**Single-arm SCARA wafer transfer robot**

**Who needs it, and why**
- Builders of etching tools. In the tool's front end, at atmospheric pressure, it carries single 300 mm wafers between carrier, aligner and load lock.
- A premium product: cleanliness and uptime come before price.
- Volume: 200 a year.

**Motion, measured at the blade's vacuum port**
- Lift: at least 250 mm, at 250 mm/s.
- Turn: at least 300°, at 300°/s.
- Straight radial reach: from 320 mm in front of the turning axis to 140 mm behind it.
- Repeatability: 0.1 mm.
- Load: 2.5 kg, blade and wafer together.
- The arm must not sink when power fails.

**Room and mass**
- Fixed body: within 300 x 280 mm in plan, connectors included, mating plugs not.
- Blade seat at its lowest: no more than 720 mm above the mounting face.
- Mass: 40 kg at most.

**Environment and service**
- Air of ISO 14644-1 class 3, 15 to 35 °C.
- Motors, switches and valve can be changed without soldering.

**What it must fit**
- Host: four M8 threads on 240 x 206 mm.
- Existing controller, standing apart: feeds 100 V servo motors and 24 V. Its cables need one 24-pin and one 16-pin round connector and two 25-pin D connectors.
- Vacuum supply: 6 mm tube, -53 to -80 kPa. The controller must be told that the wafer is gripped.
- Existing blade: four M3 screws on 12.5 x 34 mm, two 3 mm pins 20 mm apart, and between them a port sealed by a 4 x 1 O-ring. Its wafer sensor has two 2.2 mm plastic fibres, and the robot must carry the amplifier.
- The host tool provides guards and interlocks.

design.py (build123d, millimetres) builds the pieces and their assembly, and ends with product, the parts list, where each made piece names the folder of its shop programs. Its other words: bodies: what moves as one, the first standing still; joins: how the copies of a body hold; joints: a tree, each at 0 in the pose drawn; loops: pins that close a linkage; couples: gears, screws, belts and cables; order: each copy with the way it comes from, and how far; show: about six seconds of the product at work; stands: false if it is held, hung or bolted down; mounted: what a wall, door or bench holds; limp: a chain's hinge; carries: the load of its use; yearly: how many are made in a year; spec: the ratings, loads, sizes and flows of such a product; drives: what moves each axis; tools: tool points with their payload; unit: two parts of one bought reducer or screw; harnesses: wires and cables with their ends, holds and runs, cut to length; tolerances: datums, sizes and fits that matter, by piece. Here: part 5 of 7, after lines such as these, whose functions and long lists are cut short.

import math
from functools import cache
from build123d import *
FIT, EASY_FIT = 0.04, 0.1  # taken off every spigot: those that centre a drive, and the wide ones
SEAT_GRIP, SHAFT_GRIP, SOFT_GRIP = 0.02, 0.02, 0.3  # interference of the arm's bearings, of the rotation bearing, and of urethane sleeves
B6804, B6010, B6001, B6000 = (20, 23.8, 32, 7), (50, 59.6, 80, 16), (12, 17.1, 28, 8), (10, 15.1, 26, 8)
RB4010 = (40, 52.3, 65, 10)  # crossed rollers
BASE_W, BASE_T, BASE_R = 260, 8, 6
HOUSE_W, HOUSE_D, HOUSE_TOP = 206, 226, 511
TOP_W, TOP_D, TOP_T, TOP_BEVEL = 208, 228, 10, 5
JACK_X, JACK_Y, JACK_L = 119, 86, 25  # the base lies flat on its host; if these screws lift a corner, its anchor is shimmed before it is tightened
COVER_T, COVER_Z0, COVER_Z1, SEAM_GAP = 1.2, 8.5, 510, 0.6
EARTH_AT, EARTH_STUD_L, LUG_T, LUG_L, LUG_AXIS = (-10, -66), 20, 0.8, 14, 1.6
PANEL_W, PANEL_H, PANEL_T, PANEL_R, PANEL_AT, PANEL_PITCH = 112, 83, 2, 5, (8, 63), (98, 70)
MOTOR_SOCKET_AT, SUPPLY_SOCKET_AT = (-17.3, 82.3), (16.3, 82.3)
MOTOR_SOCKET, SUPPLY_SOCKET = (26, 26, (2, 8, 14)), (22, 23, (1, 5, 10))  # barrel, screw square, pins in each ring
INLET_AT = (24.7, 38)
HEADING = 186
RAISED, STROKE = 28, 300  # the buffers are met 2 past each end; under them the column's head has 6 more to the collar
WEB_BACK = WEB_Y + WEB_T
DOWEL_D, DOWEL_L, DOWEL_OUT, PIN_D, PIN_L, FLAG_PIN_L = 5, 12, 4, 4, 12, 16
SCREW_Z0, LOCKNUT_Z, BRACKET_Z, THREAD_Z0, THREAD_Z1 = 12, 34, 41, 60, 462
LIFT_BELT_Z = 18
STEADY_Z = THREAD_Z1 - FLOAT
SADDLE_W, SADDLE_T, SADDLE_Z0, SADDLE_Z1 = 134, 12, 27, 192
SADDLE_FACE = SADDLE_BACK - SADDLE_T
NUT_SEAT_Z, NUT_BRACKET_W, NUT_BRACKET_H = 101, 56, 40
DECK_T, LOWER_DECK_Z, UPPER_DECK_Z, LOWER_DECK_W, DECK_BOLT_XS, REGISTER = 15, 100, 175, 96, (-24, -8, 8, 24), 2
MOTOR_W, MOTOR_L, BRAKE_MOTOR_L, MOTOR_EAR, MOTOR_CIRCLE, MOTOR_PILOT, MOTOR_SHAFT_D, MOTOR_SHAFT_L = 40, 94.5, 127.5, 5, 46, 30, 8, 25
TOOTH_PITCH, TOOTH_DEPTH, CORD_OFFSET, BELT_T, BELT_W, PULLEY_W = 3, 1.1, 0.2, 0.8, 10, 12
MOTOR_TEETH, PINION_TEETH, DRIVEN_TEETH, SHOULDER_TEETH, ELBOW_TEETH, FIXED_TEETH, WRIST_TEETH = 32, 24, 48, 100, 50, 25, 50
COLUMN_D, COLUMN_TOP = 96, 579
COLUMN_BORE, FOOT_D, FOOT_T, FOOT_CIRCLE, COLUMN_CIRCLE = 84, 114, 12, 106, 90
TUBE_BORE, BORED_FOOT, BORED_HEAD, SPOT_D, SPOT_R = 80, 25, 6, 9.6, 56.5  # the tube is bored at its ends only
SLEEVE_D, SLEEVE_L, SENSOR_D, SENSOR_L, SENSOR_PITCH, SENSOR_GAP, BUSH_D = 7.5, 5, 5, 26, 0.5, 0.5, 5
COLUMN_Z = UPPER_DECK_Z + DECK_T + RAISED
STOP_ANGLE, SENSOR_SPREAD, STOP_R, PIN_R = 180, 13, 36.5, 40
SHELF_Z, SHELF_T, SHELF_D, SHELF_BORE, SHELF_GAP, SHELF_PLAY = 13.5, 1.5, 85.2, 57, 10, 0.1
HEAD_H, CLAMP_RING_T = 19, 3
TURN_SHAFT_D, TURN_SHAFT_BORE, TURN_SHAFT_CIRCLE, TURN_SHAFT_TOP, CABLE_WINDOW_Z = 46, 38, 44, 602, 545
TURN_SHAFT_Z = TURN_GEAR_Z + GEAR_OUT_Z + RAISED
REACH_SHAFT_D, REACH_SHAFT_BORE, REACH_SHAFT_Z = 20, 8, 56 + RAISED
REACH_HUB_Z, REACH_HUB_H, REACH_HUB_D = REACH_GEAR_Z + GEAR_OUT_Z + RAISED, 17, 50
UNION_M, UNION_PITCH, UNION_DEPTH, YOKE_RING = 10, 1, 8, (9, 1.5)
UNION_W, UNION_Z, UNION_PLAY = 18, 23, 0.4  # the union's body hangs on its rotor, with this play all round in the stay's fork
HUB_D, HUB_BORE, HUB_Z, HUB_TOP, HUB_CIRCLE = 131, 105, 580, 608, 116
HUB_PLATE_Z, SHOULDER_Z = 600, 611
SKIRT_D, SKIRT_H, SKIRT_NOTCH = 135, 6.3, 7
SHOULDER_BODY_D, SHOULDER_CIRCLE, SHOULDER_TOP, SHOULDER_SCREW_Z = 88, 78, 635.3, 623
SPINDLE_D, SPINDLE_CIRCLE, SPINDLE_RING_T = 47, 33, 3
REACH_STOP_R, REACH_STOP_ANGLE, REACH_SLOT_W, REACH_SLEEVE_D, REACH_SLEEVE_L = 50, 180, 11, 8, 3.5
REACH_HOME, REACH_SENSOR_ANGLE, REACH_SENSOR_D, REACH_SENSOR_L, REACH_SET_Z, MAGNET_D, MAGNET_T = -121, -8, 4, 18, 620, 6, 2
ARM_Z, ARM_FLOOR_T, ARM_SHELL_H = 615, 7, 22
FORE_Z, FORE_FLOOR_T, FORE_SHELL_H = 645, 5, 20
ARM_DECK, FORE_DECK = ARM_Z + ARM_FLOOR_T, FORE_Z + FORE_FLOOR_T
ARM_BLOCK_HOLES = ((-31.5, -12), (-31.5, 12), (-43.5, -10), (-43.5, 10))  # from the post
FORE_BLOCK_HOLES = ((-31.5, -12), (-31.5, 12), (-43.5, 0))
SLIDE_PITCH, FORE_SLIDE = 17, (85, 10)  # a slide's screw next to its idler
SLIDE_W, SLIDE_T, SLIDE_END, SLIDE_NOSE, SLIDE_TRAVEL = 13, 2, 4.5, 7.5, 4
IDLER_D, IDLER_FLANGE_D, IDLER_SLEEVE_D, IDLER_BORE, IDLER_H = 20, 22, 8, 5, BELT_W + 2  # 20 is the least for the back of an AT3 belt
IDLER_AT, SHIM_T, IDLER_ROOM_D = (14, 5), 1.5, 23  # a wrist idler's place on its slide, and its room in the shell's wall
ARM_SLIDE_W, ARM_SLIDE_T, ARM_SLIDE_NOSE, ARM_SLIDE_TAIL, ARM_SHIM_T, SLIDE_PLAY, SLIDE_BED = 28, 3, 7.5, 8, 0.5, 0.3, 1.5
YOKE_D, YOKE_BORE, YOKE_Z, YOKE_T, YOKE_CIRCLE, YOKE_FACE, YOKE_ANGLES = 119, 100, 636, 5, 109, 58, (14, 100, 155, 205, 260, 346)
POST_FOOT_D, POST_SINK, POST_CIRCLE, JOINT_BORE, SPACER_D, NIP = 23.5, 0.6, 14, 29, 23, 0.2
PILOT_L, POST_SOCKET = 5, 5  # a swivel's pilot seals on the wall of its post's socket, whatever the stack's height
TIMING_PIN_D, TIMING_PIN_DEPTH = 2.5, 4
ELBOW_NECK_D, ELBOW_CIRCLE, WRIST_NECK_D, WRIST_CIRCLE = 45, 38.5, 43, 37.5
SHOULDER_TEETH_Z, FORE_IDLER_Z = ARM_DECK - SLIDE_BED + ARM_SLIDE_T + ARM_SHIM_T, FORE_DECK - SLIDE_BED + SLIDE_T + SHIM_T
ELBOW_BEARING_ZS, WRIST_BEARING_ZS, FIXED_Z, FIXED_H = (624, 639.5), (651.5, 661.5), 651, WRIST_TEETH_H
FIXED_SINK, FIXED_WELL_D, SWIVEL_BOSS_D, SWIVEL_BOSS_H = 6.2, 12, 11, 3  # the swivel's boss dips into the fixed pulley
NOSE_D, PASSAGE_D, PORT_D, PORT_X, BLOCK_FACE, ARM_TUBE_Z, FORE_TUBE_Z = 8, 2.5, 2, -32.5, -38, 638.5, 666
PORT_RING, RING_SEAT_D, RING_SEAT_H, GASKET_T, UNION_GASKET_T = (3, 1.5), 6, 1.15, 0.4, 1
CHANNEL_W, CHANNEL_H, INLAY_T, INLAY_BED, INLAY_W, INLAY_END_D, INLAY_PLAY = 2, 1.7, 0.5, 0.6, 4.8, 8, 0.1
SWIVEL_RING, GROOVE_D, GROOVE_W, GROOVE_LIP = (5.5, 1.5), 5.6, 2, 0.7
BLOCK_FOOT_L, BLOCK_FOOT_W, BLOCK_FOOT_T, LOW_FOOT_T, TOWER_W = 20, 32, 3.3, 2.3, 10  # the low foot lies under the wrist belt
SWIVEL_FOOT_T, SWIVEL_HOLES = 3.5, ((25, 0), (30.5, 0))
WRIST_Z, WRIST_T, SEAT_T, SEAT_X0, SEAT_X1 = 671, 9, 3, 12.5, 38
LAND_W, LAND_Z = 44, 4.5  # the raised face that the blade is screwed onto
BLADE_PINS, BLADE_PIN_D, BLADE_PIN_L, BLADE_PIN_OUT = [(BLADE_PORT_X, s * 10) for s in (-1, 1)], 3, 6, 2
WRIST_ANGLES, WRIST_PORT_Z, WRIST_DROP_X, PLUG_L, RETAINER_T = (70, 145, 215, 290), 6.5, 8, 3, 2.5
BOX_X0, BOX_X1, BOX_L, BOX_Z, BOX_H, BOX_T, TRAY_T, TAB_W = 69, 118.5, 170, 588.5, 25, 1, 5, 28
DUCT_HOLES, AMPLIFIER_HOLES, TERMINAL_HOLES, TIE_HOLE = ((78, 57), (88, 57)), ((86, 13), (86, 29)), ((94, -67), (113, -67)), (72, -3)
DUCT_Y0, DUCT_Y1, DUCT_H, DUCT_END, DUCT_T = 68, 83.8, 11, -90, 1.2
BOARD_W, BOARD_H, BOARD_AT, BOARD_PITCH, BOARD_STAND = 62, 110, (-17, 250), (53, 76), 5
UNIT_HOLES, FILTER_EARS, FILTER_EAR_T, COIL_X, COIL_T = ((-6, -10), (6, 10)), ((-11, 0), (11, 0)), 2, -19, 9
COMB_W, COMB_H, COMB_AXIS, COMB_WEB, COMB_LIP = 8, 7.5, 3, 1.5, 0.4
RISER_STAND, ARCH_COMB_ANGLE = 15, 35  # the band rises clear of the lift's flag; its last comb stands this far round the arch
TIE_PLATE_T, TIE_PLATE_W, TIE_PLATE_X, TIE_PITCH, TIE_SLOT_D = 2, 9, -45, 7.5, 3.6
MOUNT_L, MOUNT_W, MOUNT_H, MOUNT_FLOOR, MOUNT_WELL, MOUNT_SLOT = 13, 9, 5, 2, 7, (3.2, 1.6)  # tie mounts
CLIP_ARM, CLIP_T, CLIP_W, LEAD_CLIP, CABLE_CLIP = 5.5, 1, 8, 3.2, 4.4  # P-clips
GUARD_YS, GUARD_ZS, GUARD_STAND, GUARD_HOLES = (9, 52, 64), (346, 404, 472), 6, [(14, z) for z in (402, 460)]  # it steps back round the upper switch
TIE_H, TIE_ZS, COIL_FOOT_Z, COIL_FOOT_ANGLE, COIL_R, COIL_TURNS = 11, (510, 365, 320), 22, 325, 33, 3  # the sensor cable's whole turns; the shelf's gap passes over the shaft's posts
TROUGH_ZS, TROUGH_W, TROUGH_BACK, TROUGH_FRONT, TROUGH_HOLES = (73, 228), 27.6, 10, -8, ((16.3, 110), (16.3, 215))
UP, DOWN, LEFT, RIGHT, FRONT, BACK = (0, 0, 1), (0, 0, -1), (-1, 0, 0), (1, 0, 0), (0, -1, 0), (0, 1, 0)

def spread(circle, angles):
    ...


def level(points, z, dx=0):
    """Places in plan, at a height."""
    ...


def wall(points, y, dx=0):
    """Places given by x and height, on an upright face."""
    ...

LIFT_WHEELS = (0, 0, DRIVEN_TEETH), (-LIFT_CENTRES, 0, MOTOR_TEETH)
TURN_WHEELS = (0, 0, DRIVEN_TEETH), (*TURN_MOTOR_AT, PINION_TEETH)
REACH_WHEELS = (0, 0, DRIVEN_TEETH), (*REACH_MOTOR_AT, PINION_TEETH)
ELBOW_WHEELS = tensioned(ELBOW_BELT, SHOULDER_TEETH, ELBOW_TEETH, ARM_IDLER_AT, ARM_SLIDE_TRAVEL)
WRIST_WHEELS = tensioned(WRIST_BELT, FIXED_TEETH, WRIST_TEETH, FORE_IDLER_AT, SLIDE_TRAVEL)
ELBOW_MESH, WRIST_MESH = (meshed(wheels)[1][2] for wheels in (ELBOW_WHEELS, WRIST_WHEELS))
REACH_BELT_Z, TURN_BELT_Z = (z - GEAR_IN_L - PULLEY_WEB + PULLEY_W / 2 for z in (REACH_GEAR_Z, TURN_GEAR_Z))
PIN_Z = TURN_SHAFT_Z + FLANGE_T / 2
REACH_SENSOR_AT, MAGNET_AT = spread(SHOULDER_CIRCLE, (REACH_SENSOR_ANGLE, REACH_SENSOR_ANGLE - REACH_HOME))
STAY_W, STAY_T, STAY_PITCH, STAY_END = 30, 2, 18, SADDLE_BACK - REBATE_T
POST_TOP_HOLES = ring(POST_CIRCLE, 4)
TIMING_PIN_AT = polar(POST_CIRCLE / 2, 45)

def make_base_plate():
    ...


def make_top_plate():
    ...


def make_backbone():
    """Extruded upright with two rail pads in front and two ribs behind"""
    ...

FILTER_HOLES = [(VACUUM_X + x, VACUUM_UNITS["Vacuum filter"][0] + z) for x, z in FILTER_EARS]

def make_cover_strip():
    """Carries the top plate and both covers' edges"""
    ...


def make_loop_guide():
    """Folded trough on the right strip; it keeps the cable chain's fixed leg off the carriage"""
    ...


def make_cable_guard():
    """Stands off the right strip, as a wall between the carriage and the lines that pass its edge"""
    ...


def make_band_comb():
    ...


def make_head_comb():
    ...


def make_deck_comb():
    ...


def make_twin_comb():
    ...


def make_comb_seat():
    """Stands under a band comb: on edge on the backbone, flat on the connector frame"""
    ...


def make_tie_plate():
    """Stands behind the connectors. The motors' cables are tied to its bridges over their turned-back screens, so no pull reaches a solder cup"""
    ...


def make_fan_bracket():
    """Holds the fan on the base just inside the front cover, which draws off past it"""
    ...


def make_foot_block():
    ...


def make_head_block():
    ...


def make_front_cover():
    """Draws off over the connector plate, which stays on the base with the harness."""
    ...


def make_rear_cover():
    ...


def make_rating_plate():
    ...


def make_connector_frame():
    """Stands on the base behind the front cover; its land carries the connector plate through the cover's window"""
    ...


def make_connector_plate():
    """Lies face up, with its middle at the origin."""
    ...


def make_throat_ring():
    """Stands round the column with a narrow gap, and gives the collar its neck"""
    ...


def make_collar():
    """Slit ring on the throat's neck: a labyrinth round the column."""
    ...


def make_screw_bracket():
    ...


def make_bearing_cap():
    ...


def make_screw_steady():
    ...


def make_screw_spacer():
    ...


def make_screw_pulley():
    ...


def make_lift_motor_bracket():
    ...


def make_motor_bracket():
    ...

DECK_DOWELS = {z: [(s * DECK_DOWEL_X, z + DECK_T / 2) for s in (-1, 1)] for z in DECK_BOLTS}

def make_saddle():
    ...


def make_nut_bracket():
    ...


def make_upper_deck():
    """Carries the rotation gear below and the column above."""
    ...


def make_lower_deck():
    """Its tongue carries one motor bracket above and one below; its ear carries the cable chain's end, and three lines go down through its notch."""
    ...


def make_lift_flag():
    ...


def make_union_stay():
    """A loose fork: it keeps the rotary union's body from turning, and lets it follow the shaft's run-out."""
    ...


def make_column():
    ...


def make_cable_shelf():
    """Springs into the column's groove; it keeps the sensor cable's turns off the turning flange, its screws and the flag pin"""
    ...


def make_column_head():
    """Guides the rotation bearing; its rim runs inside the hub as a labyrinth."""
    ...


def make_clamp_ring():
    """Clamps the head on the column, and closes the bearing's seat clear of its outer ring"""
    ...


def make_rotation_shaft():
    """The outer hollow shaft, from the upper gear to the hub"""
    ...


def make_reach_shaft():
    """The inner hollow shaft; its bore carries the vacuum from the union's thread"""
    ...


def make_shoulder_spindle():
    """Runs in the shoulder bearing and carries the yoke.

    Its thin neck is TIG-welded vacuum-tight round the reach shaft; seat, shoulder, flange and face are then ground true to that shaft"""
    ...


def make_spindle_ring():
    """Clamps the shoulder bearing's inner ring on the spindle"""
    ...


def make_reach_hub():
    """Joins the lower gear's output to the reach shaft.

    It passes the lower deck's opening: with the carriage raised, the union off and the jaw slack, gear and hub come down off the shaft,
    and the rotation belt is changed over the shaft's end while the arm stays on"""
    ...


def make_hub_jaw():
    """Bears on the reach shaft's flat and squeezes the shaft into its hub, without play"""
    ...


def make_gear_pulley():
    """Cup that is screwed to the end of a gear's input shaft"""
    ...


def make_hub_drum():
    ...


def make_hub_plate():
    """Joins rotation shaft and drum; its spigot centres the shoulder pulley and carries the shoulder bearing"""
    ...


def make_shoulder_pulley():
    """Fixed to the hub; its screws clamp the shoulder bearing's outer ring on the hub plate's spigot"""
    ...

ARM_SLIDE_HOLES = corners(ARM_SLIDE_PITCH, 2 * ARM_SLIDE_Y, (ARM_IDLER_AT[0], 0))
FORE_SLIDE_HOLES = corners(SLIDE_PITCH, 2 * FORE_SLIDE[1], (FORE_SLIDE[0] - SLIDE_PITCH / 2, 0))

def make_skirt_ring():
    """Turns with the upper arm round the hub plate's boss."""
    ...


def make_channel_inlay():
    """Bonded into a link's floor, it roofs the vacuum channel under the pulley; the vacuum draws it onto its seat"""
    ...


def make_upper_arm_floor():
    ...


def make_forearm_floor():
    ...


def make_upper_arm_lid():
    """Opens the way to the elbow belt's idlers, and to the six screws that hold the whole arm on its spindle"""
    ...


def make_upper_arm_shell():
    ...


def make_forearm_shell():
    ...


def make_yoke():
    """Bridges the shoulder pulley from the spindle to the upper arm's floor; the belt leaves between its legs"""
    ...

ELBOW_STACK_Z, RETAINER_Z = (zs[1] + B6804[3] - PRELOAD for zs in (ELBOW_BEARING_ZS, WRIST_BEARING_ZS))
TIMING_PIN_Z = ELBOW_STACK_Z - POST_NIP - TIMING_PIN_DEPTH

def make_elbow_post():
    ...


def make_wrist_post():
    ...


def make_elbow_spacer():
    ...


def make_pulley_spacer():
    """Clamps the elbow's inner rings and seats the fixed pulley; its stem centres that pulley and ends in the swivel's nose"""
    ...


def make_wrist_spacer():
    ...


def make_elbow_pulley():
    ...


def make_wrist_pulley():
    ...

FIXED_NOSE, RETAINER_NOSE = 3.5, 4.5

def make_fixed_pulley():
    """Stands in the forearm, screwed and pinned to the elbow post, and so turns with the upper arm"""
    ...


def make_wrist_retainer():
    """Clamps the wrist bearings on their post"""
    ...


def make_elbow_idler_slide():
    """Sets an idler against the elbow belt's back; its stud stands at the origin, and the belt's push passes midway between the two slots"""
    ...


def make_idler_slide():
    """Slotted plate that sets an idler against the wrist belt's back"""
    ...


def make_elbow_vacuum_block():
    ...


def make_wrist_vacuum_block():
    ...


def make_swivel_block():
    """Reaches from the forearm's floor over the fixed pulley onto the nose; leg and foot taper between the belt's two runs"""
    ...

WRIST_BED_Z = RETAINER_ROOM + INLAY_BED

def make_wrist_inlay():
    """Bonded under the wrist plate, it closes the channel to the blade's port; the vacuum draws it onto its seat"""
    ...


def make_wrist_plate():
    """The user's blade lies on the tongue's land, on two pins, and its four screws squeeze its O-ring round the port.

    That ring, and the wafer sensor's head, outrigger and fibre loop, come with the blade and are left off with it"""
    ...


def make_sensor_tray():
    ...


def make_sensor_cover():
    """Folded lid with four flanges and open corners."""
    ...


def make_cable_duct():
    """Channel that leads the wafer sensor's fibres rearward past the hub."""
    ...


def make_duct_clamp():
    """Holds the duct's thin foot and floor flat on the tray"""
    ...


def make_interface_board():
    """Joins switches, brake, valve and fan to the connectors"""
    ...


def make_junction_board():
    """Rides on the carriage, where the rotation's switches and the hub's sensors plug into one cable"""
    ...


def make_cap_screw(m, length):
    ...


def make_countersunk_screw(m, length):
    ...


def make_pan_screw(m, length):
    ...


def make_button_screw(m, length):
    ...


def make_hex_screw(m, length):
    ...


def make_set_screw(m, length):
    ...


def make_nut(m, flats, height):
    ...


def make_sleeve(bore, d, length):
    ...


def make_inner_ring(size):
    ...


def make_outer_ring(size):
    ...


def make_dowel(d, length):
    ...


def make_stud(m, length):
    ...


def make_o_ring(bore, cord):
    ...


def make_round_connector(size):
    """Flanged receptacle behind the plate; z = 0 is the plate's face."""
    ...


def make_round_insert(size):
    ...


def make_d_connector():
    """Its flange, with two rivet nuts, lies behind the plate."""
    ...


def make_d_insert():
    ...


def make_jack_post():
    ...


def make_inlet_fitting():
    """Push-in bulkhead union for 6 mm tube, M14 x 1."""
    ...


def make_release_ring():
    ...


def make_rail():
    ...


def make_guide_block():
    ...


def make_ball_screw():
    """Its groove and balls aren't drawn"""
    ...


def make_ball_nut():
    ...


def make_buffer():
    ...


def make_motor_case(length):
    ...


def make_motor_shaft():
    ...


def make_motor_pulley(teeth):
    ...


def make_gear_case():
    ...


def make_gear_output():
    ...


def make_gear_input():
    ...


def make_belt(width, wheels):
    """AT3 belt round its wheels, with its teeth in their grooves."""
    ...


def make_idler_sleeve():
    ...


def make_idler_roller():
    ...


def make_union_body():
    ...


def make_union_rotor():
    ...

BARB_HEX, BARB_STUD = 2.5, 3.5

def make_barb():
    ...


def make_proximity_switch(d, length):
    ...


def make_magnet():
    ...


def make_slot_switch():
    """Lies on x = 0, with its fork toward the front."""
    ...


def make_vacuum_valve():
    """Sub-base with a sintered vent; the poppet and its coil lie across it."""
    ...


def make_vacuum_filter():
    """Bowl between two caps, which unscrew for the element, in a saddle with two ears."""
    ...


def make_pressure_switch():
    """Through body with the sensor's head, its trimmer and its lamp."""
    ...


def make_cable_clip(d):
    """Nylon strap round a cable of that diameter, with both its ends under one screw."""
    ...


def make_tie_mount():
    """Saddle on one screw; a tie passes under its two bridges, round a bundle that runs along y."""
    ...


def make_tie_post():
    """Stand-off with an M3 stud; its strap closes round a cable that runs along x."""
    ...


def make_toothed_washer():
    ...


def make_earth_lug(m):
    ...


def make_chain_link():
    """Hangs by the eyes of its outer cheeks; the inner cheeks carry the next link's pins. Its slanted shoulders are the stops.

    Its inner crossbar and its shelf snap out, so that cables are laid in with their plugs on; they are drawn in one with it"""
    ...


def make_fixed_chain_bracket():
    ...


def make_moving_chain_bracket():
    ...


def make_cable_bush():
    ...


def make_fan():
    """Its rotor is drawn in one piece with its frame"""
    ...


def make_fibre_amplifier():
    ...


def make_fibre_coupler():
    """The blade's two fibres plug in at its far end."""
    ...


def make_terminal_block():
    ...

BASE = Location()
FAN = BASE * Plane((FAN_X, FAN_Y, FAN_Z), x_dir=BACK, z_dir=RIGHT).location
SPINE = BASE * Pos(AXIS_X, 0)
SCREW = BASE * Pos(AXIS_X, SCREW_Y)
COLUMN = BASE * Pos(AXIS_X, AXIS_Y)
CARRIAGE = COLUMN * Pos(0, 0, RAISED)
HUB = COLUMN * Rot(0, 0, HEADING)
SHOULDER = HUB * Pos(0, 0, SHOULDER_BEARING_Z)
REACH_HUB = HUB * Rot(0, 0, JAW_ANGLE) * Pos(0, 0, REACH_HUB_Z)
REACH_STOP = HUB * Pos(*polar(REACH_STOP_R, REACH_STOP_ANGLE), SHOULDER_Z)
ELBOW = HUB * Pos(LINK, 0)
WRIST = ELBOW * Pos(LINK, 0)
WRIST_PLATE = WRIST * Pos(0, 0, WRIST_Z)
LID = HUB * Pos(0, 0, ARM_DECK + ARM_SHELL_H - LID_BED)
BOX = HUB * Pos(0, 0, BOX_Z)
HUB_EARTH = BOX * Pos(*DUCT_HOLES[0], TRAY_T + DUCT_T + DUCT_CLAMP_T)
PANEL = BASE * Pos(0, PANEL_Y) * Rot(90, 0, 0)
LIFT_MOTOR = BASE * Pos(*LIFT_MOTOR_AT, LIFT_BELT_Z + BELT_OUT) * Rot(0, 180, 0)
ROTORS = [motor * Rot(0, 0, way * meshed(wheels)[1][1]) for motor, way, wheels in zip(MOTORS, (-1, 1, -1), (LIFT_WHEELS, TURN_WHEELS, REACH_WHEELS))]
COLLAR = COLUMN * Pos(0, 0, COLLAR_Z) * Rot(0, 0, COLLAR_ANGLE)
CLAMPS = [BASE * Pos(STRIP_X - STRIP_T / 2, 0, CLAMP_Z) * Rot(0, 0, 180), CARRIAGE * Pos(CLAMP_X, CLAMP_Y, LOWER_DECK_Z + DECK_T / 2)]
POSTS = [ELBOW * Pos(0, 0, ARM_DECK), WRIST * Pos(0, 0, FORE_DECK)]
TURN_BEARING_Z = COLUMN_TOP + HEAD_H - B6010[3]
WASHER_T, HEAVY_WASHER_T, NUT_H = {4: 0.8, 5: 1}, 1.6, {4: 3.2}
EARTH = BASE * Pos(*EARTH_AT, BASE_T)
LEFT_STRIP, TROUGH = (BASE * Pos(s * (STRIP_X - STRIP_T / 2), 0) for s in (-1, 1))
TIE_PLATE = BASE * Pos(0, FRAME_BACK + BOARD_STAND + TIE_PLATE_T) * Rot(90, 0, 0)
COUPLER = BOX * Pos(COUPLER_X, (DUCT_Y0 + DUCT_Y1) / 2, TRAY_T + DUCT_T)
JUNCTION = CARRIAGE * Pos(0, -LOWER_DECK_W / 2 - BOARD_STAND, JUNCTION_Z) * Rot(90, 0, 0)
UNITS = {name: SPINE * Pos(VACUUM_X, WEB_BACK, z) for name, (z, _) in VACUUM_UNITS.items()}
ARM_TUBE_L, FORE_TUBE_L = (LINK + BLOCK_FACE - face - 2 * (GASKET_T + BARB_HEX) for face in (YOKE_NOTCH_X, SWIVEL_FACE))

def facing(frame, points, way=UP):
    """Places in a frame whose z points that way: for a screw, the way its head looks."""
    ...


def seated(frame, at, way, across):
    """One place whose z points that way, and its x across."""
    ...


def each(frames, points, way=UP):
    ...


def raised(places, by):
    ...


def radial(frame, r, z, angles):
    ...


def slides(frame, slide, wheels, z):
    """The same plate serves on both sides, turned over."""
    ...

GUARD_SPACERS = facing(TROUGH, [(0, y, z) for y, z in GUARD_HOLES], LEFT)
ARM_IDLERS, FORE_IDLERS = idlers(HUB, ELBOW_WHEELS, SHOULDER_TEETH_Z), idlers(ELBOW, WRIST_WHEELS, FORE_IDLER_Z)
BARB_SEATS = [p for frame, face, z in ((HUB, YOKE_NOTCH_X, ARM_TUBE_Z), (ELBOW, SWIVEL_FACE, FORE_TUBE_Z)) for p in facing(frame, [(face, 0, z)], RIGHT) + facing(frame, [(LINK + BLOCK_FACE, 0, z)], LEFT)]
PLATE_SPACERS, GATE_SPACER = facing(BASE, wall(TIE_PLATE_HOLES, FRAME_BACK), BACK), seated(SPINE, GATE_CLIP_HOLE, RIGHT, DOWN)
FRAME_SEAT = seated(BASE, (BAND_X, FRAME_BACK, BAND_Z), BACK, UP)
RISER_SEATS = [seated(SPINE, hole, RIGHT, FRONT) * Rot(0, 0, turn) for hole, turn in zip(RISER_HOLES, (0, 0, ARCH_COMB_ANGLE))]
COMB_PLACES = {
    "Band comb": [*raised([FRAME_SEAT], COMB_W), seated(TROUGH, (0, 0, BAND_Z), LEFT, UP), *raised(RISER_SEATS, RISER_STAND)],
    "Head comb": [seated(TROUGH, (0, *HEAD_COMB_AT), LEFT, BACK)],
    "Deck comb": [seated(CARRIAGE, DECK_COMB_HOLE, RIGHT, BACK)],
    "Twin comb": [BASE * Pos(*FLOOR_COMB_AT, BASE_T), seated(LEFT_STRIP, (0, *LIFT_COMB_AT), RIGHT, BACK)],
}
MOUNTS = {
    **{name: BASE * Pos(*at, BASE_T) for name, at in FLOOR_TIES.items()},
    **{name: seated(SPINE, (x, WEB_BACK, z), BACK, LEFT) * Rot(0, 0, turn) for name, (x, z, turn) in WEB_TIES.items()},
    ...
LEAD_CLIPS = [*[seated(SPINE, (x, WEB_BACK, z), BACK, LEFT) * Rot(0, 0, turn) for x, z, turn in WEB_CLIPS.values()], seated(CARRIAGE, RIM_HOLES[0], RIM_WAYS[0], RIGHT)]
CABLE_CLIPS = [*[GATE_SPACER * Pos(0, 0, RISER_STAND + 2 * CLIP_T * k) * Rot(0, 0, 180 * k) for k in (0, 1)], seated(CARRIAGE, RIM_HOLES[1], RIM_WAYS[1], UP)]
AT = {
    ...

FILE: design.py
    "Fixed pulley screw": facing(ELBOW, level(POST_TOP_HOLES, FIXED_Z + FIXED_H - FIXED_SINK)),
    "Retainer screw": facing(WRIST, level(POST_TOP_HOLES, RETAINER_Z + RETAINER_T)),
    "Swivel screw": facing(ELBOW, level(SWIVEL_HOLES, FORE_DECK + SWIVEL_FOOT_T)),
    "Wrist screw": facing(WRIST, level(spread(WRIST_CIRCLE, WRIST_ANGLES), WRIST_Z + WRIST_T)),
    "Sealing screw": facing(WRIST_PLATE, [(SEAT_X0, 0, WRIST_PORT_Z)], RIGHT),
    "Blade dowel": facing(WRIST_PLATE, level(BLADE_PINS, LAND_Z + BLADE_PIN_OUT - BLADE_PIN_L)),
    "Elbow idler slide": raised(ARM_IDLERS, -ARM_SLIDE_T - ARM_SHIM_T),
    "Elbow slide screw": facing(HUB, level(ARM_SLIDE_HOLES, SHOULDER_TEETH_Z - ARM_SHIM_T)),
    "Idler slide": slides(ELBOW, FORE_SLIDE, WRIST_WHEELS, FORE_DECK - SLIDE_BED),
    "Slide screw": facing(ELBOW, level(FORE_SLIDE_HOLES, FORE_IDLER_Z - SHIM_T)),
    "Elbow idler sleeve": ARM_IDLERS,
    "Elbow idler roller": ARM_IDLERS,
    "Elbow idler stud": raised(ARM_IDLERS, -ARM_SLIDE_T - ARM_SHIM_T),
    "Elbow idler shim": raised(ARM_IDLERS, -ARM_SHIM_T),
    "Elbow idler nut": raised(ARM_IDLERS, IDLER_H),
    "Wrist idler sleeve": FORE_IDLERS,
    "Wrist idler roller": FORE_IDLERS,
    "Wrist idler stud": raised(FORE_IDLERS, -SLIDE_T - SHIM_T),
    "Idler shim": raised(FORE_IDLERS, -SHIM_T),
    "Idler nut": raised(FORE_IDLERS, IDLER_H),
    "Vacuum block screw": facing(POSTS[0], level(ARM_BLOCK_HOLES, BLOCK_FOOT_T)),
    "Wrist block screw": facing(POSTS[1], level(FORE_BLOCK_HOLES, LOW_FOOT_T)),
    "Channel inlay": raised(POSTS, -POST_SINK - INLAY_BED),
    "Port O-ring": each(POSTS, level([(0, 0), (PORT_X, 0)], RING_SEAT_H / 2 - POST_SINK)),
    "Pilot O-ring": raised([ELBOW * Pos(0, 0, ELBOW_STACK_Z), WRIST * Pos(0, 0, RETAINER_Z)], GROOVE_LIP + GROOVE_W / 2 - PILOT_L),
    "Swivel O-ring": raised([ELBOW * Pos(0, 0, FIXED_Z + FIXED_H - SWIVEL_BOSS_H + FIXED_NOSE), WRIST * Pos(0, 0, RETAINER_Z + RETAINER_T + RETAINER_NOSE)], -GROOVE_LIP - GROOVE_W / 2),
    "Barb gasket": BARB_SEATS,
    "Barb": raised(BARB_SEATS, GASKET_T),
    "Deck dowel": facing(CARRIAGE, wall(DECK_DOWELS[UPPER_DECK_Z] + DECK_DOWELS[LOWER_DECK_Z], SADDLE_FACE + DOWEL_OUT - PIN_L), BACK),
    "Rotation stop screw": radial(COLUMN, SPOT_R, PIN_Z, [STOP_ANGLE]),
    "Stop sleeve": [at * Rot(180, 0, 0) for at in radial(COLUMN, STOP_R + SLEEVE_L, PIN_Z, [STOP_ANGLE])],
    "Earth nut": [EARTH, EARTH * Pos(0, 0, NUT_H[4] + LUG_T + WASHER_T[4])],
    "Filter screw": facing(SPINE, wall(FILTER_HOLES, WEB_BACK + FILTER_EAR_T), BACK),
    "Loop guide screw": facing(TROUGH, [(-COVER_T, y, z) for y, z in TROUGH_HOLES], LEFT),
    "Guard spacer": GUARD_SPACERS,
    "Guard screw": raised(GUARD_SPACERS, GUARD_STAND + COVER_T),
    "Tie plate spacer": PLATE_SPACERS,
    "Tie plate screw": raised(PLATE_SPACERS, BOARD_STAND + TIE_PLATE_T),
    "Comb seat": [FRAME_SEAT * Pos(0, 0, COMB_W / 2) * Rot(90, 0, 0), *raised(RISER_SEATS, RISER_STAND / 2)],
    **COMB_PLACES,
    "Comb screw": raised([COMB_PLACES["Band comb"][1], *COMB_PLACES["Twin comb"], *COMB_PLACES["Head comb"], *COMB_PLACES["Deck comb"]], COMB_H),
    "Frame comb screw": raised(COMB_PLACES["Band comb"][:1], COMB_H),
    "Riser screw": raised(COMB_PLACES["Band comb"][2:], COMB_H),
    "Gate clip screw": raised(CABLE_CLIPS[1:2], 2 * CLIP_T),
    "Tie mount": list(MOUNTS.values()),
    "Tie mount screw": raised(MOUNTS.values(), MOUNT_FLOOR),
    "Lead clip": LEAD_CLIPS,
    "Cable clip": CABLE_CLIPS,
    "Clip screw": raised(LEAD_CLIPS + CABLE_CLIPS[2:], 2 * CLIP_T),
    "Tie post": [*[seated(HUB, (TURN_SHAFT_D / 2, 0, z), RIGHT, along) for z, along in zip(TIE_ZS, (UP, UP, (0, 1, 1)))],
                 radial(COLUMN, COLUMN_BORE / 2 - EASY_FIT, COLUMN_Z + COIL_FOOT_Z, [COIL_FOOT_ANGLE])[0] * Rot(180, 0, 0), BOX * Pos(*TIE_HOLE, TRAY_T) * Rot(0, 0, -25)],
}

if __name__ == "__main__":
    assembly = Compound(children=[
        BASE * make_base_plate(),  # Base plate-1
        *[at * make_set_screw(8, JACK_L) for at in AT["Levelling screw"]],  # Levelling screw
        *[at * make_nut(8, 13, 6.8) for at in AT["Levelling nut"]],  # Levelling nut
        SPINE * make_backbone(),  # Backbone-1
        *[at * make_dowel(DOWEL_D, DOWEL_L) for at in AT["Backbone dowel"]],  # Backbone dowel
        *[at * make_cap_screw(5, 16) for at in AT["Backbone screw"]],  # Backbone screw
        *[at * make_cover_strip() for at in AT["Cover strip"]],  # Cover strip
        *[at * make_cap_screw(4, 12) for at in AT["Strip foot screw"]],  # Strip foot screw
        *[at * make_dowel(PIN_D, PIN_L) for at in AT["Strip pin"]],  # Strip pin
        BASE * Pos(0, 0, HOUSE_TOP) * make_top_plate(),  # Top plate-1
        *[at * make_foot_block() for at in AT["Foot block"]],  # Foot block
        *[at * make_cap_screw(3, 16) for at in AT["Foot block screw"]],  # Foot block screw
        *[at * make_head_block() for at in AT["Head block"]],  # Head block
        *[at * make_cap_screw(3, 20) for at in AT["Block screw"]],  # Block screw
        BASE * make_front_cover(),  # Front cover-1
        BASE * make_rear_cover(),  # Rear cover-1
        *[at * make_pan_screw(4, 8) for at in AT["Cover screw"]],  # Cover screw
        *[at * make_rating_plate() for at in AT["Rating plate"]],  # Rating plate
        BASE * make_connector_frame(),  # Connector frame-1
        *[at * make_cap_screw(4, 20) for at in AT["Frame screw"]],  # Frame screw
        PANEL * Pos(*PANEL_AT, -PANEL_T) * make_connector_plate(),  # Connector plate-1
        *[at * make_pan_screw(3, 8) for at in AT["Plate screw"]],  # Plate screw
        PANEL * Pos(*MOTOR_SOCKET_AT) * make_round_connector(MOTOR_SOCKET),  # Motor connector-1
        PANEL * Pos(*MOTOR_SOCKET_AT) * make_round_insert(MOTOR_SOCKET),  # Motor connector insert-1
        PANEL * Pos(*SUPPLY_SOCKET_AT) * make_round_connector(SUPPLY_SOCKET),  # Supply connector-1
        PANEL * Pos(*SUPPLY_SOCKET_AT) * make_round_insert(SUPPLY_SOCKET),  # Supply connector insert-1
        *[at * make_countersunk_screw(2.5, 5) for at in AT["Connector screw"]],  # Connector screw
        *[at * make_d_connector() for at in AT["D connector"]],  # D connector
        *[at * make_d_insert() for at in AT["D connector insert"]],  # D connector insert
        *[at * make_jack_post() for at in AT["Jack post"]],  # Jack post
        PANEL * Pos(*INLET_AT) * make_inlet_fitting(),  # Vacuum inlet fitting-1
        PANEL * Pos(*INLET_AT) * make_release_ring(),  # Release ring-1
        PANEL * Pos(*INLET_AT, -PANEL_T - 4) * make_nut(14, 17, 4),  # Inlet nut-1
        BASE * make_fan_bracket(),  # Fan bracket-1
        *[at * make_cap_screw(4, 8) for at in AT["Fan bracket screw"]],  # Fan bracket screw
        FAN * make_fan(),  # Exhaust fan-1
        *[at * make_sleeve(4.3, 9, WASHER_T[4]) for at in AT["Fan washer"]],  # Fan washer
        *[at * make_button_screw(4, 18) for at in AT["Fan screw"]],  # Fan screw
        COLUMN * Pos(0, 0, HOUSE_TOP + TOP_T) * make_throat_ring(),  # Throat ring-1
        *[at * make_countersunk_screw(3, 10) for at in AT["Throat screw"]],  # Throat screw
        COLLAR * make_collar(),  # Collar-1
        *[at * make_sleeve(5.3, 10, WASHER_T[5]) for at in AT["Collar washer"]],  # Collar washer
        *[at * make_cap_screw(5, 25) for at in AT["Collar screw"]],  # Collar screw
        *[at * make_rail() for at in AT["Guide rail"]],  # Guide rail
        *[at * make_guide_block() for at in AT["Guide block"]],  # Guide block
        *[at * make_cap_screw(4, 20) for at in AT["Rail screw"]],  # Rail screw
        *[at * make_cap_screw(4, 16) for at in AT["Guide screw"]],  # Guide screw
        *[at * make_buffer() for at in AT["Buffer"]],  # Buffer
        SCREW * make_ball_screw(),  # Ball screw-1
        SCREW * Pos(0, 0, NUT_SEAT_Z + RAISED) * make_ball_nut(),  # Ball nut-1
        SCREW * Pos(0, 0, BRACKET_Z) * make_screw_bracket(),  # Screw bracket-1
        *[at * make_bearing_cap() for at in AT["Bearing cap"]],  # Bearing cap
        *[at * make_cap_screw(3, 10) for at in AT["Cap screw"]],  # Cap screw
        *[at * make_cap_screw(5, 30) for at in AT["Bracket screw"]],  # Bracket screw
        *[at * make_inner_ring(B6001) for at in AT["Screw bearing inner ring"]],  # Screw bearing inner ring
        *[at * make_outer_ring(B6001) for at in AT["Screw bearing outer ring"]],  # Screw bearing outer ring
        SCREW * Pos(0, 0, LOCKNUT_Z + 6) * make_screw_spacer(),  # Screw spacer-1
        SCREW * Pos(0, 0, LOCKNUT_Z) * make_nut(12, 18, 6),  # Locknut-1
        SCREW * Pos(0, 0, LIFT_BELT_Z - PULLEY_W / 2) * make_screw_pulley(),  # Screw pulley-1
        SCREW * Pos(0, 0, STEADY_Z) * make_screw_steady(),  # Screw steady-1
        SCREW * Pos(0, 0, THREAD_Z1) * make_inner_ring(B6000),  # Steady bearing inner ring-1
        SCREW * Pos(0, 0, THREAD_Z1) * make_outer_ring(B6000),  # Steady bearing outer ring-1
        LIFT_MOTOR * make_lift_motor_bracket(),  # Lift motor bracket-1
        LIFT_MOTOR * make_motor_case(BRAKE_MOTOR_L),  # Lift motor case-1
        ROTORS[0] * make_motor_shaft(),  # Lift motor shaft-1
        SCREW * Pos(0, 0, LIFT_BELT_Z) * make_belt(BELT_W, LIFT_WHEELS),  # Lift belt-1
        *[at * make_slot_switch() for at in AT["Lift limit switch"]],  # Lift limit switch
        *[at * make_cap_screw(3, 8) for at in AT["Switch screw"]],  # Switch screw
        CARRIAGE * make_saddle(),  # Saddle-1
        SCREW * Pos(0, 0, NUT_SEAT_Z + RAISED) * make_nut_bracket(),  # Nut bracket-1
        *[at * make_cap_screw(5, 20) for at in AT["Nut flange screw"]],  # Nut flange screw
        *[at * make_cap_screw(5, 20) for at in AT["Nut bracket screw"]],  # Nut bracket screw
        CARRIAGE * make_upper_deck(),  # Upper deck-1
        CARRIAGE * make_lower_deck(),  # Lower deck-1
        *[at * make_cap_screw(5, 20) for at in AT["Deck screw"]],  # Deck screw
        *[at * make_dowel(PIN_D, PIN_L) for at in AT["Deck dowel"]],  # Deck dowel
        CARRIAGE * Pos(SADDLE_W / 2, 0) * make_lift_flag(),  # Lift flag-1
        *[at * make_countersunk_screw(2.5, 8) for at in AT["Flag screw"]],  # Flag screw
        *[at * make_motor_bracket() for at in AT["Motor bracket"]],  # Motor bracket
        *[at * make_motor_case(MOTOR_L) for at in AT["Servo motor case"]],  # Servo motor case
        *[at * make_motor_shaft() for at in AT["Servo motor shaft"]],  # Servo motor shaft
        *[at * make_cap_screw(4, 10) for at in AT["Motor screw"]],  # Motor screw
        *[at * make_motor_pulley(MOTOR_TEETH) for at in AT["Motor pulley"]],  # Motor pulley
        ROTORS[1] * make_motor_pulley(PINION_TEETH),  # Rotation motor pulley-1
        ROTORS[2] * make_motor_pulley(PINION_TEETH),  # Reach motor pulley-1
        *[at * make_set_screw(4, 5) for at in AT["Pulley set screw"]],  # Pulley set screw
        *[at * make_sleeve(4.3, 12, HEAVY_WASHER_T) for at in AT["Tension washer"]],  # Tension washer
        *[at * make_hex_screw(4, 35) for at in AT["Lift tension screw"]],  # Lift tension screw
        *[at * make_cap_screw(4, 25) for at in AT["Tension screw"]],  # Tension screw
        *[at * make_gear_case() for at in AT["Gear case"]],  # Gear case
        *[at * make_gear_output() for at in AT["Gear output"]],  # Gear output
        *[at * make_gear_input() for at in AT["Gear input"]],  # Gear input
        *[at * make_gear_pulley() for at in AT["Gear pulley"]],  # Gear pulley
        *[at * make_cap_screw(3, 35) for at in AT["Gear case screw"]],  # Gear case screw
        *[at * make_cap_screw(2.5, 8) for at in AT["Gear pulley screw"]],  # Gear pulley screw
        *[at * make_cap_screw(3, 12) for at in AT["Gear output screw"]],  # Gear output screw
        CARRIAGE * Pos(0, 0, TURN_BELT_Z) * make_belt(BELT_W, TURN_WHEELS),  # Rotation belt-1
        CARRIAGE * Pos(0, 0, REACH_BELT_Z) * make_belt(BELT_W, REACH_WHEELS),  # Reach belt-1
        CARRIAGE * Pos(0, 0, SADDLE_Z0 - STAY_T) * make_union_stay(),  # Union stay-1
        *[at * make_cap_screw(3, 8) for at in AT["Stay screw"]],  # Stay screw
        CARRIAGE * Pos(0, 0, UNION_Z) * make_union_body(),  # Rotary union body-1
        HUB * Pos(0, 0, REACH_SHAFT_Z - UNION_GASKET_T) * make_union_rotor(),  # Rotary union rotor-1
        HUB * Pos(0, 0, REACH_SHAFT_Z - UNION_GASKET_T) * make_sleeve(10.1, 14, UNION_GASKET_T),  # Union gasket-1
        *[at * make_proximity_switch(SENSOR_D, SENSOR_L) for at in AT["Proximity switch"]],  # Proximity switch
        *[at * make_nut(5, 8, 2.5) for at in AT["Switch nut"]],  # Switch nut
        *[at * make_cable_bush() for at in AT["Cable bush"]],  # Cable bush
        COLUMN * Pos(0, 0, COLUMN_Z) * make_column(),  # Column-1
        COLUMN * Pos(0, 0, COLUMN_Z + SHELF_Z) * Rot(0, 0, HEADING) * make_cable_shelf(),  # Cable shelf-1
        *[at * make_button_screw(4, 18) for at in AT["Column foot screw"]],  # Column foot screw
        *[at * make_cap_screw(5, SPOT_R - STOP_R) for at in AT["Rotation stop screw"]],  # Rotation stop screw
        *[at * make_sleeve(5 - SOFT_GRIP, SLEEVE_D, SLEEVE_L) for at in AT["Stop sleeve"]],  # Stop sleeve

        COLUMN * Pos(0, 0, COLUMN_TOP) * make_column_head(),  # Column head-1
        COLUMN * Pos(0, 0, COLUMN_TOP + HEAD_H) * make_clamp_ring(),  # Clamp ring-1
        *[at * make_countersunk_screw(3, 30) for at in AT["Column head screw"]],  # Column head screw
        COLUMN * Pos(0, 0, TURN_BEARING_Z) * make_inner_ring(B6010),  # Rotation bearing inner ring-1
        COLUMN * Pos(0, 0, TURN_BEARING_Z) * make_outer_ring(B6010),  # Rotation bearing outer ring-1
        CLAMPS[0] * make_fixed_chain_bracket(),  # Fixed chain bracket-1
        *[at * make_chain_link() for at in AT["Chain link"]],  # Chain link
        CLAMPS[1] * make_moving_chain_bracket(),  # Moving chain bracket-1
        *[at * make_cap_screw(3, 30) for at in AT["Clamp screw"]],  # Clamp screw
        facing(SPINE, wall([BOARD_AT], WEB_BACK + BOARD_STAND), BACK)[0] * make_interface_board(),  # Interface board-1
        *[at * make_sleeve(3.2, 6, BOARD_STAND) for at in AT["Board spacer"]],  # Board spacer
        *[at * make_cap_screw(3, 12) for at in AT["Board screw"]],  # Board screw
        UNITS["Vacuum valve"] * make_vacuum_valve(),  # Vacuum valve-1
        UNITS["Vacuum filter"] * make_vacuum_filter(),  # Vacuum filter-1
        UNITS["Pressure switch"] * make_pressure_switch(),  # Pressure switch-1
        *[at * make_cap_screw(3, 20) for at in AT["Valve screw"]],  # Valve screw
        *[at * make_cap_screw(3, 8) for at in AT["Filter screw"]],  # Filter screw
        EARTH * Pos(0, 0, EARTH_STUD_L - BASE_T + 1) * make_set_screw(4, EARTH_STUD_L),  # Earth stud-1
        *[at * make_nut(4, 7, NUT_H[4]) for at in AT["Earth nut"]],  # Earth nut
        EARTH * Pos(0, 0, NUT_H[4]) * make_earth_lug(4),  # Earth lug-1
        EARTH * Pos(0, 0, NUT_H[4] + LUG_T) * make_toothed_washer(),  # Earth washer-1
        TROUGH * make_loop_guide(),  # Loop guide-1
        *[at * make_cap_screw(3, 8) for at in AT["Loop guide screw"]],  # Loop guide screw
        TROUGH * Pos(-GUARD_STAND - COVER_T, 0) * make_cable_guard(),  # Cable guard-1
        *[at * make_sleeve(3.2, 6, GUARD_STAND) for at in AT["Guard spacer"]],  # Guard spacer
        *[at * make_button_screw(3, 12) for at in AT["Guard screw"]],  # Guard screw
        *[at * make_sleeve(3.2, 6, BOARD_STAND) for at in AT["Tie plate spacer"]],  # Tie plate spacer
        GATE_SPACER * make_sleeve(3.2, 8, RISER_STAND),  # Clip spacer-1
        *[at * make_comb_seat() for at in AT["Comb seat"]],  # Comb seat
        TIE_PLATE * make_tie_plate(),  # Tie plate-1
        *[at * make_cap_screw(3, 12) for at in AT["Tie plate screw"]],  # Tie plate screw
        *[at * make_band_comb() for at in AT["Band comb"]],  # Band comb
        *[at * make_head_comb() for at in AT["Head comb"]],  # Head comb
        *[at * make_deck_comb() for at in AT["Deck comb"]],  # Deck comb
        *[at * make_twin_comb() for at in AT["Twin comb"]],  # Twin comb
        *[at * make_countersunk_screw(3, 12) for at in AT["Comb screw"]],  # Comb screw
        *[at * make_countersunk_screw(3, 20) for at in AT["Frame comb screw"]],  # Frame comb screw
        *[at * make_countersunk_screw(3, 30) for at in AT["Riser screw"]],  # Riser screw
        *[at * make_cap_screw(3, 25) for at in AT["Gate clip screw"]],  # Gate clip screw
        *[at * make_tie_mount() for at in AT["Tie mount"]],  # Tie mount
        *[at * make_countersunk_screw(3, 8) for at in AT["Tie mount screw"]],  # Tie mount screw
        *[at * make_cable_clip(LEAD_CLIP) for at in AT["Lead clip"]],  # Lead clip
        *[at * make_cable_clip(CABLE_CLIP) for at in AT["Cable clip"]],  # Cable clip
        *[at * make_cap_screw(3, 8) for at in AT["Clip screw"]],  # Clip screw
        *[at * make_tie_post() for at in AT["Tie post"]],  # Tie post
        JUNCTION * make_junction_board(),  # Junction board-1
        HUB * Pos(0, 0, TURN_SHAFT_Z) * make_rotation_shaft(),  # Rotation shaft-1
        *[at * make_dowel(PIN_D, FLAG_PIN_L) for at in AT["Flag pin"]],  # Flag pin
        HUB * Pos(0, 0, HUB_Z) * make_hub_drum(),  # Hub drum-1
        HUB * Pos(0, 0, HUB_PLATE_Z) * make_hub_plate(),  # Hub plate-1
        *[at * make_countersunk_screw(3, 25) for at in AT["Drum screw"]],  # Drum screw
        *[at * make_cap_screw(3, 12) for at in AT["Hub screw"]],  # Hub screw
        HUB * Pos(0, 0, SHOULDER_Z) * make_shoulder_pulley(),  # Shoulder pulley-1
        *[at * make_cap_screw(4, 20) for at in AT["Shoulder screw"]],  # Shoulder screw
        HUB * Pos(*REACH_SENSOR_AT, SHOULDER_TOP - REACH_SENSOR_L) * make_proximity_switch(REACH_SENSOR_D, REACH_SENSOR_L),  # Reach switch-1
        *[at * make_set_screw(3, 4) for at in AT["Switch set screw"]],  # Switch set screw
        BOX * make_sensor_tray(),  # Sensor tray-1
        *[at * make_countersunk_screw(3, 10) for at in AT["Tab screw"]],  # Tab screw
        BOX * make_sensor_cover(),  # Sensor cover-1
        *[at * make_pan_screw(2.5, 6) for at in AT["Box screw"]],  # Box screw
        BOX * Pos(0, 0, TRAY_T) * make_cable_duct(),  # Cable duct-1
        BOX * Pos(0, 0, TRAY_T + DUCT_T) * make_duct_clamp(),  # Duct clamp-1
        HUB_EARTH * make_earth_lug(3),  # Hub earth lug-1
        *[at * make_cap_screw(3, 8) for at in AT["Duct screw"]],  # Duct screw
        BOX * Pos(0, 0, TRAY_T) * make_fibre_amplifier(),  # Fibre amplifier-1
        COUPLER * make_fibre_coupler(),  # Fibre coupler-1
        *[at * make_cap_screw(3, 14) for at in AT["Amplifier screw"]],  # Amplifier screw
        BOX * Pos(0, 0, TRAY_T) * make_terminal_block(),  # Terminal block-1
        *[at * make_cap_screw(3, 8) for at in AT["Terminal screw"]],  # Terminal screw
        REACH_HUB * Pos(0, 0, REACH_SHAFT_Z - REACH_HUB_Z) * make_reach_shaft(),  # Reach shaft-1
        SHOULDER * make_shoulder_spindle(),  # Shoulder spindle-1
        SHOULDER * make_inner_ring(RB4010),  # Shoulder bearing inner ring-1
        SHOULDER * make_outer_ring(RB4010),  # Shoulder bearing outer ring-1
        SHOULDER * Pos(0, 0, -SPINDLE_RING_T) * make_spindle_ring(),  # Spindle ring-1
        *[at * make_cap_screw(3, 10) for at in AT["Spindle ring screw"]],  # Spindle ring screw
        REACH_STOP * Pos(0, 0, REACH_SLEEVE_L - PIN_L) * make_dowel(PIN_D, PIN_L),  # Reach stop pin-1
        REACH_STOP * make_sleeve(PIN_D - SOFT_GRIP, REACH_SLEEVE_D, REACH_SLEEVE_L),  # Reach stop sleeve-1
        REACH_HUB * make_reach_hub(),  # Reach hub-1
        REACH_HUB * make_hub_jaw(),  # Hub jaw-1
        *[at * make_cap_screw(5, 25) for at in AT["Jaw screw"]],  # Jaw screw
        *[at * make_inner_ring(B6804) for at in AT["Arm bearing inner ring"]],  # Arm bearing inner ring
        *[at * make_outer_ring(B6804) for at in AT["Arm bearing outer ring"]],  # Arm bearing outer ring
        HUB * Pos(0, 0, ARM_DECK) * make_yoke(),  # Yoke-1
        HUB * Pos(*MAGNET_AT, YOKE_Z) * make_magnet(),  # Reach magnet-1
        *[at * make_cap_screw(4, 20) for at in AT["Yoke leg screw"]],  # Yoke leg screw
        *[at * make_countersunk_screw(4, 10) for at in AT["Yoke flange screw"]],  # Yoke flange screw
        HUB * Pos(0, 0, YOKE_Z - RING_SEAT_H / 2) * make_o_ring(*YOKE_RING),  # Yoke O-ring-1
        HUB * Pos(0, 0, ARM_Z) * make_upper_arm_floor(),  # Upper arm floor-1
        HUB * Pos(0, 0, ARM_DECK) * make_upper_arm_shell(),  # Upper arm shell-1
        *[at * make_countersunk_screw(3, 12) for at in AT["Upper shell screw"]],  # Upper shell screw
        *[at * make_cap_screw(3, 20) for at in AT["Shoulder shell screw"]],  # Shoulder shell screw
        LID * make_upper_arm_lid(),  # Upper arm lid-1
        *[at * make_countersunk_screw(2.5, 6) for at in AT["Lid screw"]],  # Lid screw
        HUB * Pos(0, 0, ARM_Z - SKIRT_H) * make_skirt_ring(),  # Skirt ring-1
        *[at * make_countersunk_screw(3, 12) for at in AT["Skirt screw"]],  # Skirt screw
        POSTS[0] * Pos(0, 0, -POST_SINK) * make_elbow_post(),  # Elbow post-1
        *[at * make_countersunk_screw(3, 12) for at in AT["Elbow post screw"]],  # Elbow post screw
        ELBOW * Pos(0, 0, ELBOW_BEARING_ZS[0] + B6804[3]) * make_elbow_spacer(),  # Elbow spacer-1
        ELBOW * Pos(0, 0, ELBOW_STACK_Z) * make_pulley_spacer(),  # Pulley spacer-1
        ELBOW * Pos(*TIMING_PIN_AT, TIMING_PIN_Z) * make_dowel(TIMING_PIN_D, PIN_L),  # Timing pin-1
        ELBOW * Pos(0, 0, ELBOW_BEARING_ZS[0]) * Rot(0, 0, ELBOW_MESH) * make_elbow_pulley(),  # Elbow pulley-1
        ELBOW * Pos(0, 0, FIXED_Z) * make_fixed_pulley(),  # Fixed pulley-1
        *[at * make_cap_screw(2.5, 16) for at in AT["Fixed pulley screw"]],  # Fixed pulley screw
        HUB * Pos(0, 0, SHOULDER_TEETH_Z + IDLER_H / 2) * make_belt(BELT_W, ELBOW_WHEELS),  # Elbow belt-1
        *[at * make_elbow_idler_slide() for at in AT["Elbow idler slide"]],  # Elbow idler slide
        *[at * make_button_screw(4, 8) for at in AT["Elbow slide screw"]],  # Elbow slide screw
        *[at * make_idler_slide() for at in AT["Idler slide"]],  # Idler slide
        *[at * make_button_screw(3, 5) for at in AT["Slide screw"]],  # Slide screw
        *[at * make_idler_sleeve() for at in AT["Elbow idler sleeve"]],  # Elbow idler sleeve
        *[at * make_idler_roller() for at in AT["Elbow idler roller"]],  # Elbow idler roller
        *[at * make_stud(5, 20) for at in AT["Elbow idler stud"]],  # Elbow idler stud
        *[at * make_sleeve(5.1, 10, ARM_SHIM_T) for at in AT["Elbow idler shim"]],  # Elbow idler shim
        *[at * make_nut(5, 8, 2.5) for at in AT["Elbow idler nut"]],  # Elbow idler nut
        *[at * make_idler_sleeve() for at in AT["Wrist idler sleeve"]],  # Wrist idler sleeve
        *[at * make_idler_roller() for at in AT["Wrist idler roller"]],  # Wrist idler roller
        *[at * make_stud(5, 18) for at in AT["Wrist idler stud"]],  # Wrist idler stud
        *[at * make_sleeve(5.1, 10, SHIM_T) for at in AT["Idler shim"]],  # Idler shim
        *[at * make_nut(5, 8, 2.5) for at in AT["Idler nut"]],  # Idler nut
        POSTS[0] * make_elbow_vacuum_block(),  # Elbow vacuum block-1
        POSTS[1] * make_wrist_vacuum_block(),  # Wrist vacuum block-1
        *[at * make_countersunk_screw(3, 8) for at in AT["Vacuum block screw"]],  # Vacuum block screw
        *[at * make_countersunk_screw(3, 6) for at in AT["Wrist block screw"]],  # Wrist block screw
        *[at * make_channel_inlay() for at in AT["Channel inlay"]],  # Channel inlay
        *[at * make_o_ring(*PORT_RING) for at in AT["Port O-ring"]],  # Port O-ring
        *[at * make_o_ring(*SWIVEL_RING) for at in AT["Pilot O-ring"]],  # Pilot O-ring
        *[at * make_o_ring(*SWIVEL_RING) for at in AT["Swivel O-ring"]],  # Swivel O-ring
        *[at * make_barb() for at in AT["Barb"]],  # Barb
        *[at * make_sleeve(3.05, 4.8, GASKET_T) for at in AT["Barb gasket"]],  # Barb gasket
        AT["Barb"][0] * Pos(0, 0, BARB_HEX) * make_sleeve(2.5, 4, ARM_TUBE_L),  # Upper arm tube-1
        AT["Barb"][2] * Pos(0, 0, BARB_HEX) * make_sleeve(2.5, 4, FORE_TUBE_L),  # Forearm tube-1
        ELBOW * Pos(0, 0, FORE_Z) * make_forearm_floor(),  # Forearm floor-1
        *[at * make_countersunk_screw(3, 10) for at in AT["Elbow screw"]],  # Elbow screw
        ELBOW * Pos(0, 0, FORE_DECK) * make_forearm_shell(),  # Forearm shell-1
        *[at * make_countersunk_screw(3, 10) for at in AT["Forearm shell screw"]],  # Forearm shell screw
        ELBOW * Pos(0, 0, FORE_DECK) * make_swivel_block(),  # Swivel block-1
        *[at * make_cap_screw(2.5, 8) for at in AT["Swivel screw"]],  # Swivel screw
        POSTS[1] * Pos(0, 0, -POST_SINK) * make_wrist_post(),  # Wrist post-1
        *[at * make_countersunk_screw(3, 10) for at in AT["Wrist post screw"]],  # Wrist post screw
        WRIST * Pos(0, 0, WRIST_BEARING_ZS[0] + B6804[3]) * make_wrist_spacer(),  # Wrist spacer-1
        WRIST * Pos(0, 0, RETAINER_Z) * make_wrist_retainer(),  # Wrist retainer-1
        *[at * make_countersunk_screw(2.5, 8) for at in AT["Retainer screw"]],  # Retainer screw
        WRIST * Pos(0, 0, WRIST_BEARING_ZS[0]) * Rot(0, 0, WRIST_MESH) * make_wrist_pulley(),  # Wrist pulley-1
        ELBOW * Pos(0, 0, FORE_IDLER_Z + IDLER_H / 2) * make_belt(BELT_W, WRIST_WHEELS),  # Wrist belt-1
        WRIST_PLATE * make_wrist_plate(),  # Wrist plate-1
        WRIST_PLATE * Pos(0, 0, WRIST_BED_Z - INLAY_T) * make_wrist_inlay(),  # Wrist inlay-1
        *[at * make_set_screw(3, PLUG_L) for at in AT["Sealing screw"]],  # Sealing screw
        *[at * make_dowel(BLADE_PIN_D, BLADE_PIN_L) for at in AT["Blade dowel"]],  # Blade dowel
        *[at * make_countersunk_screw(2.5, 16) for at in AT["Wrist screw"]],  # Wrist screw
    ])
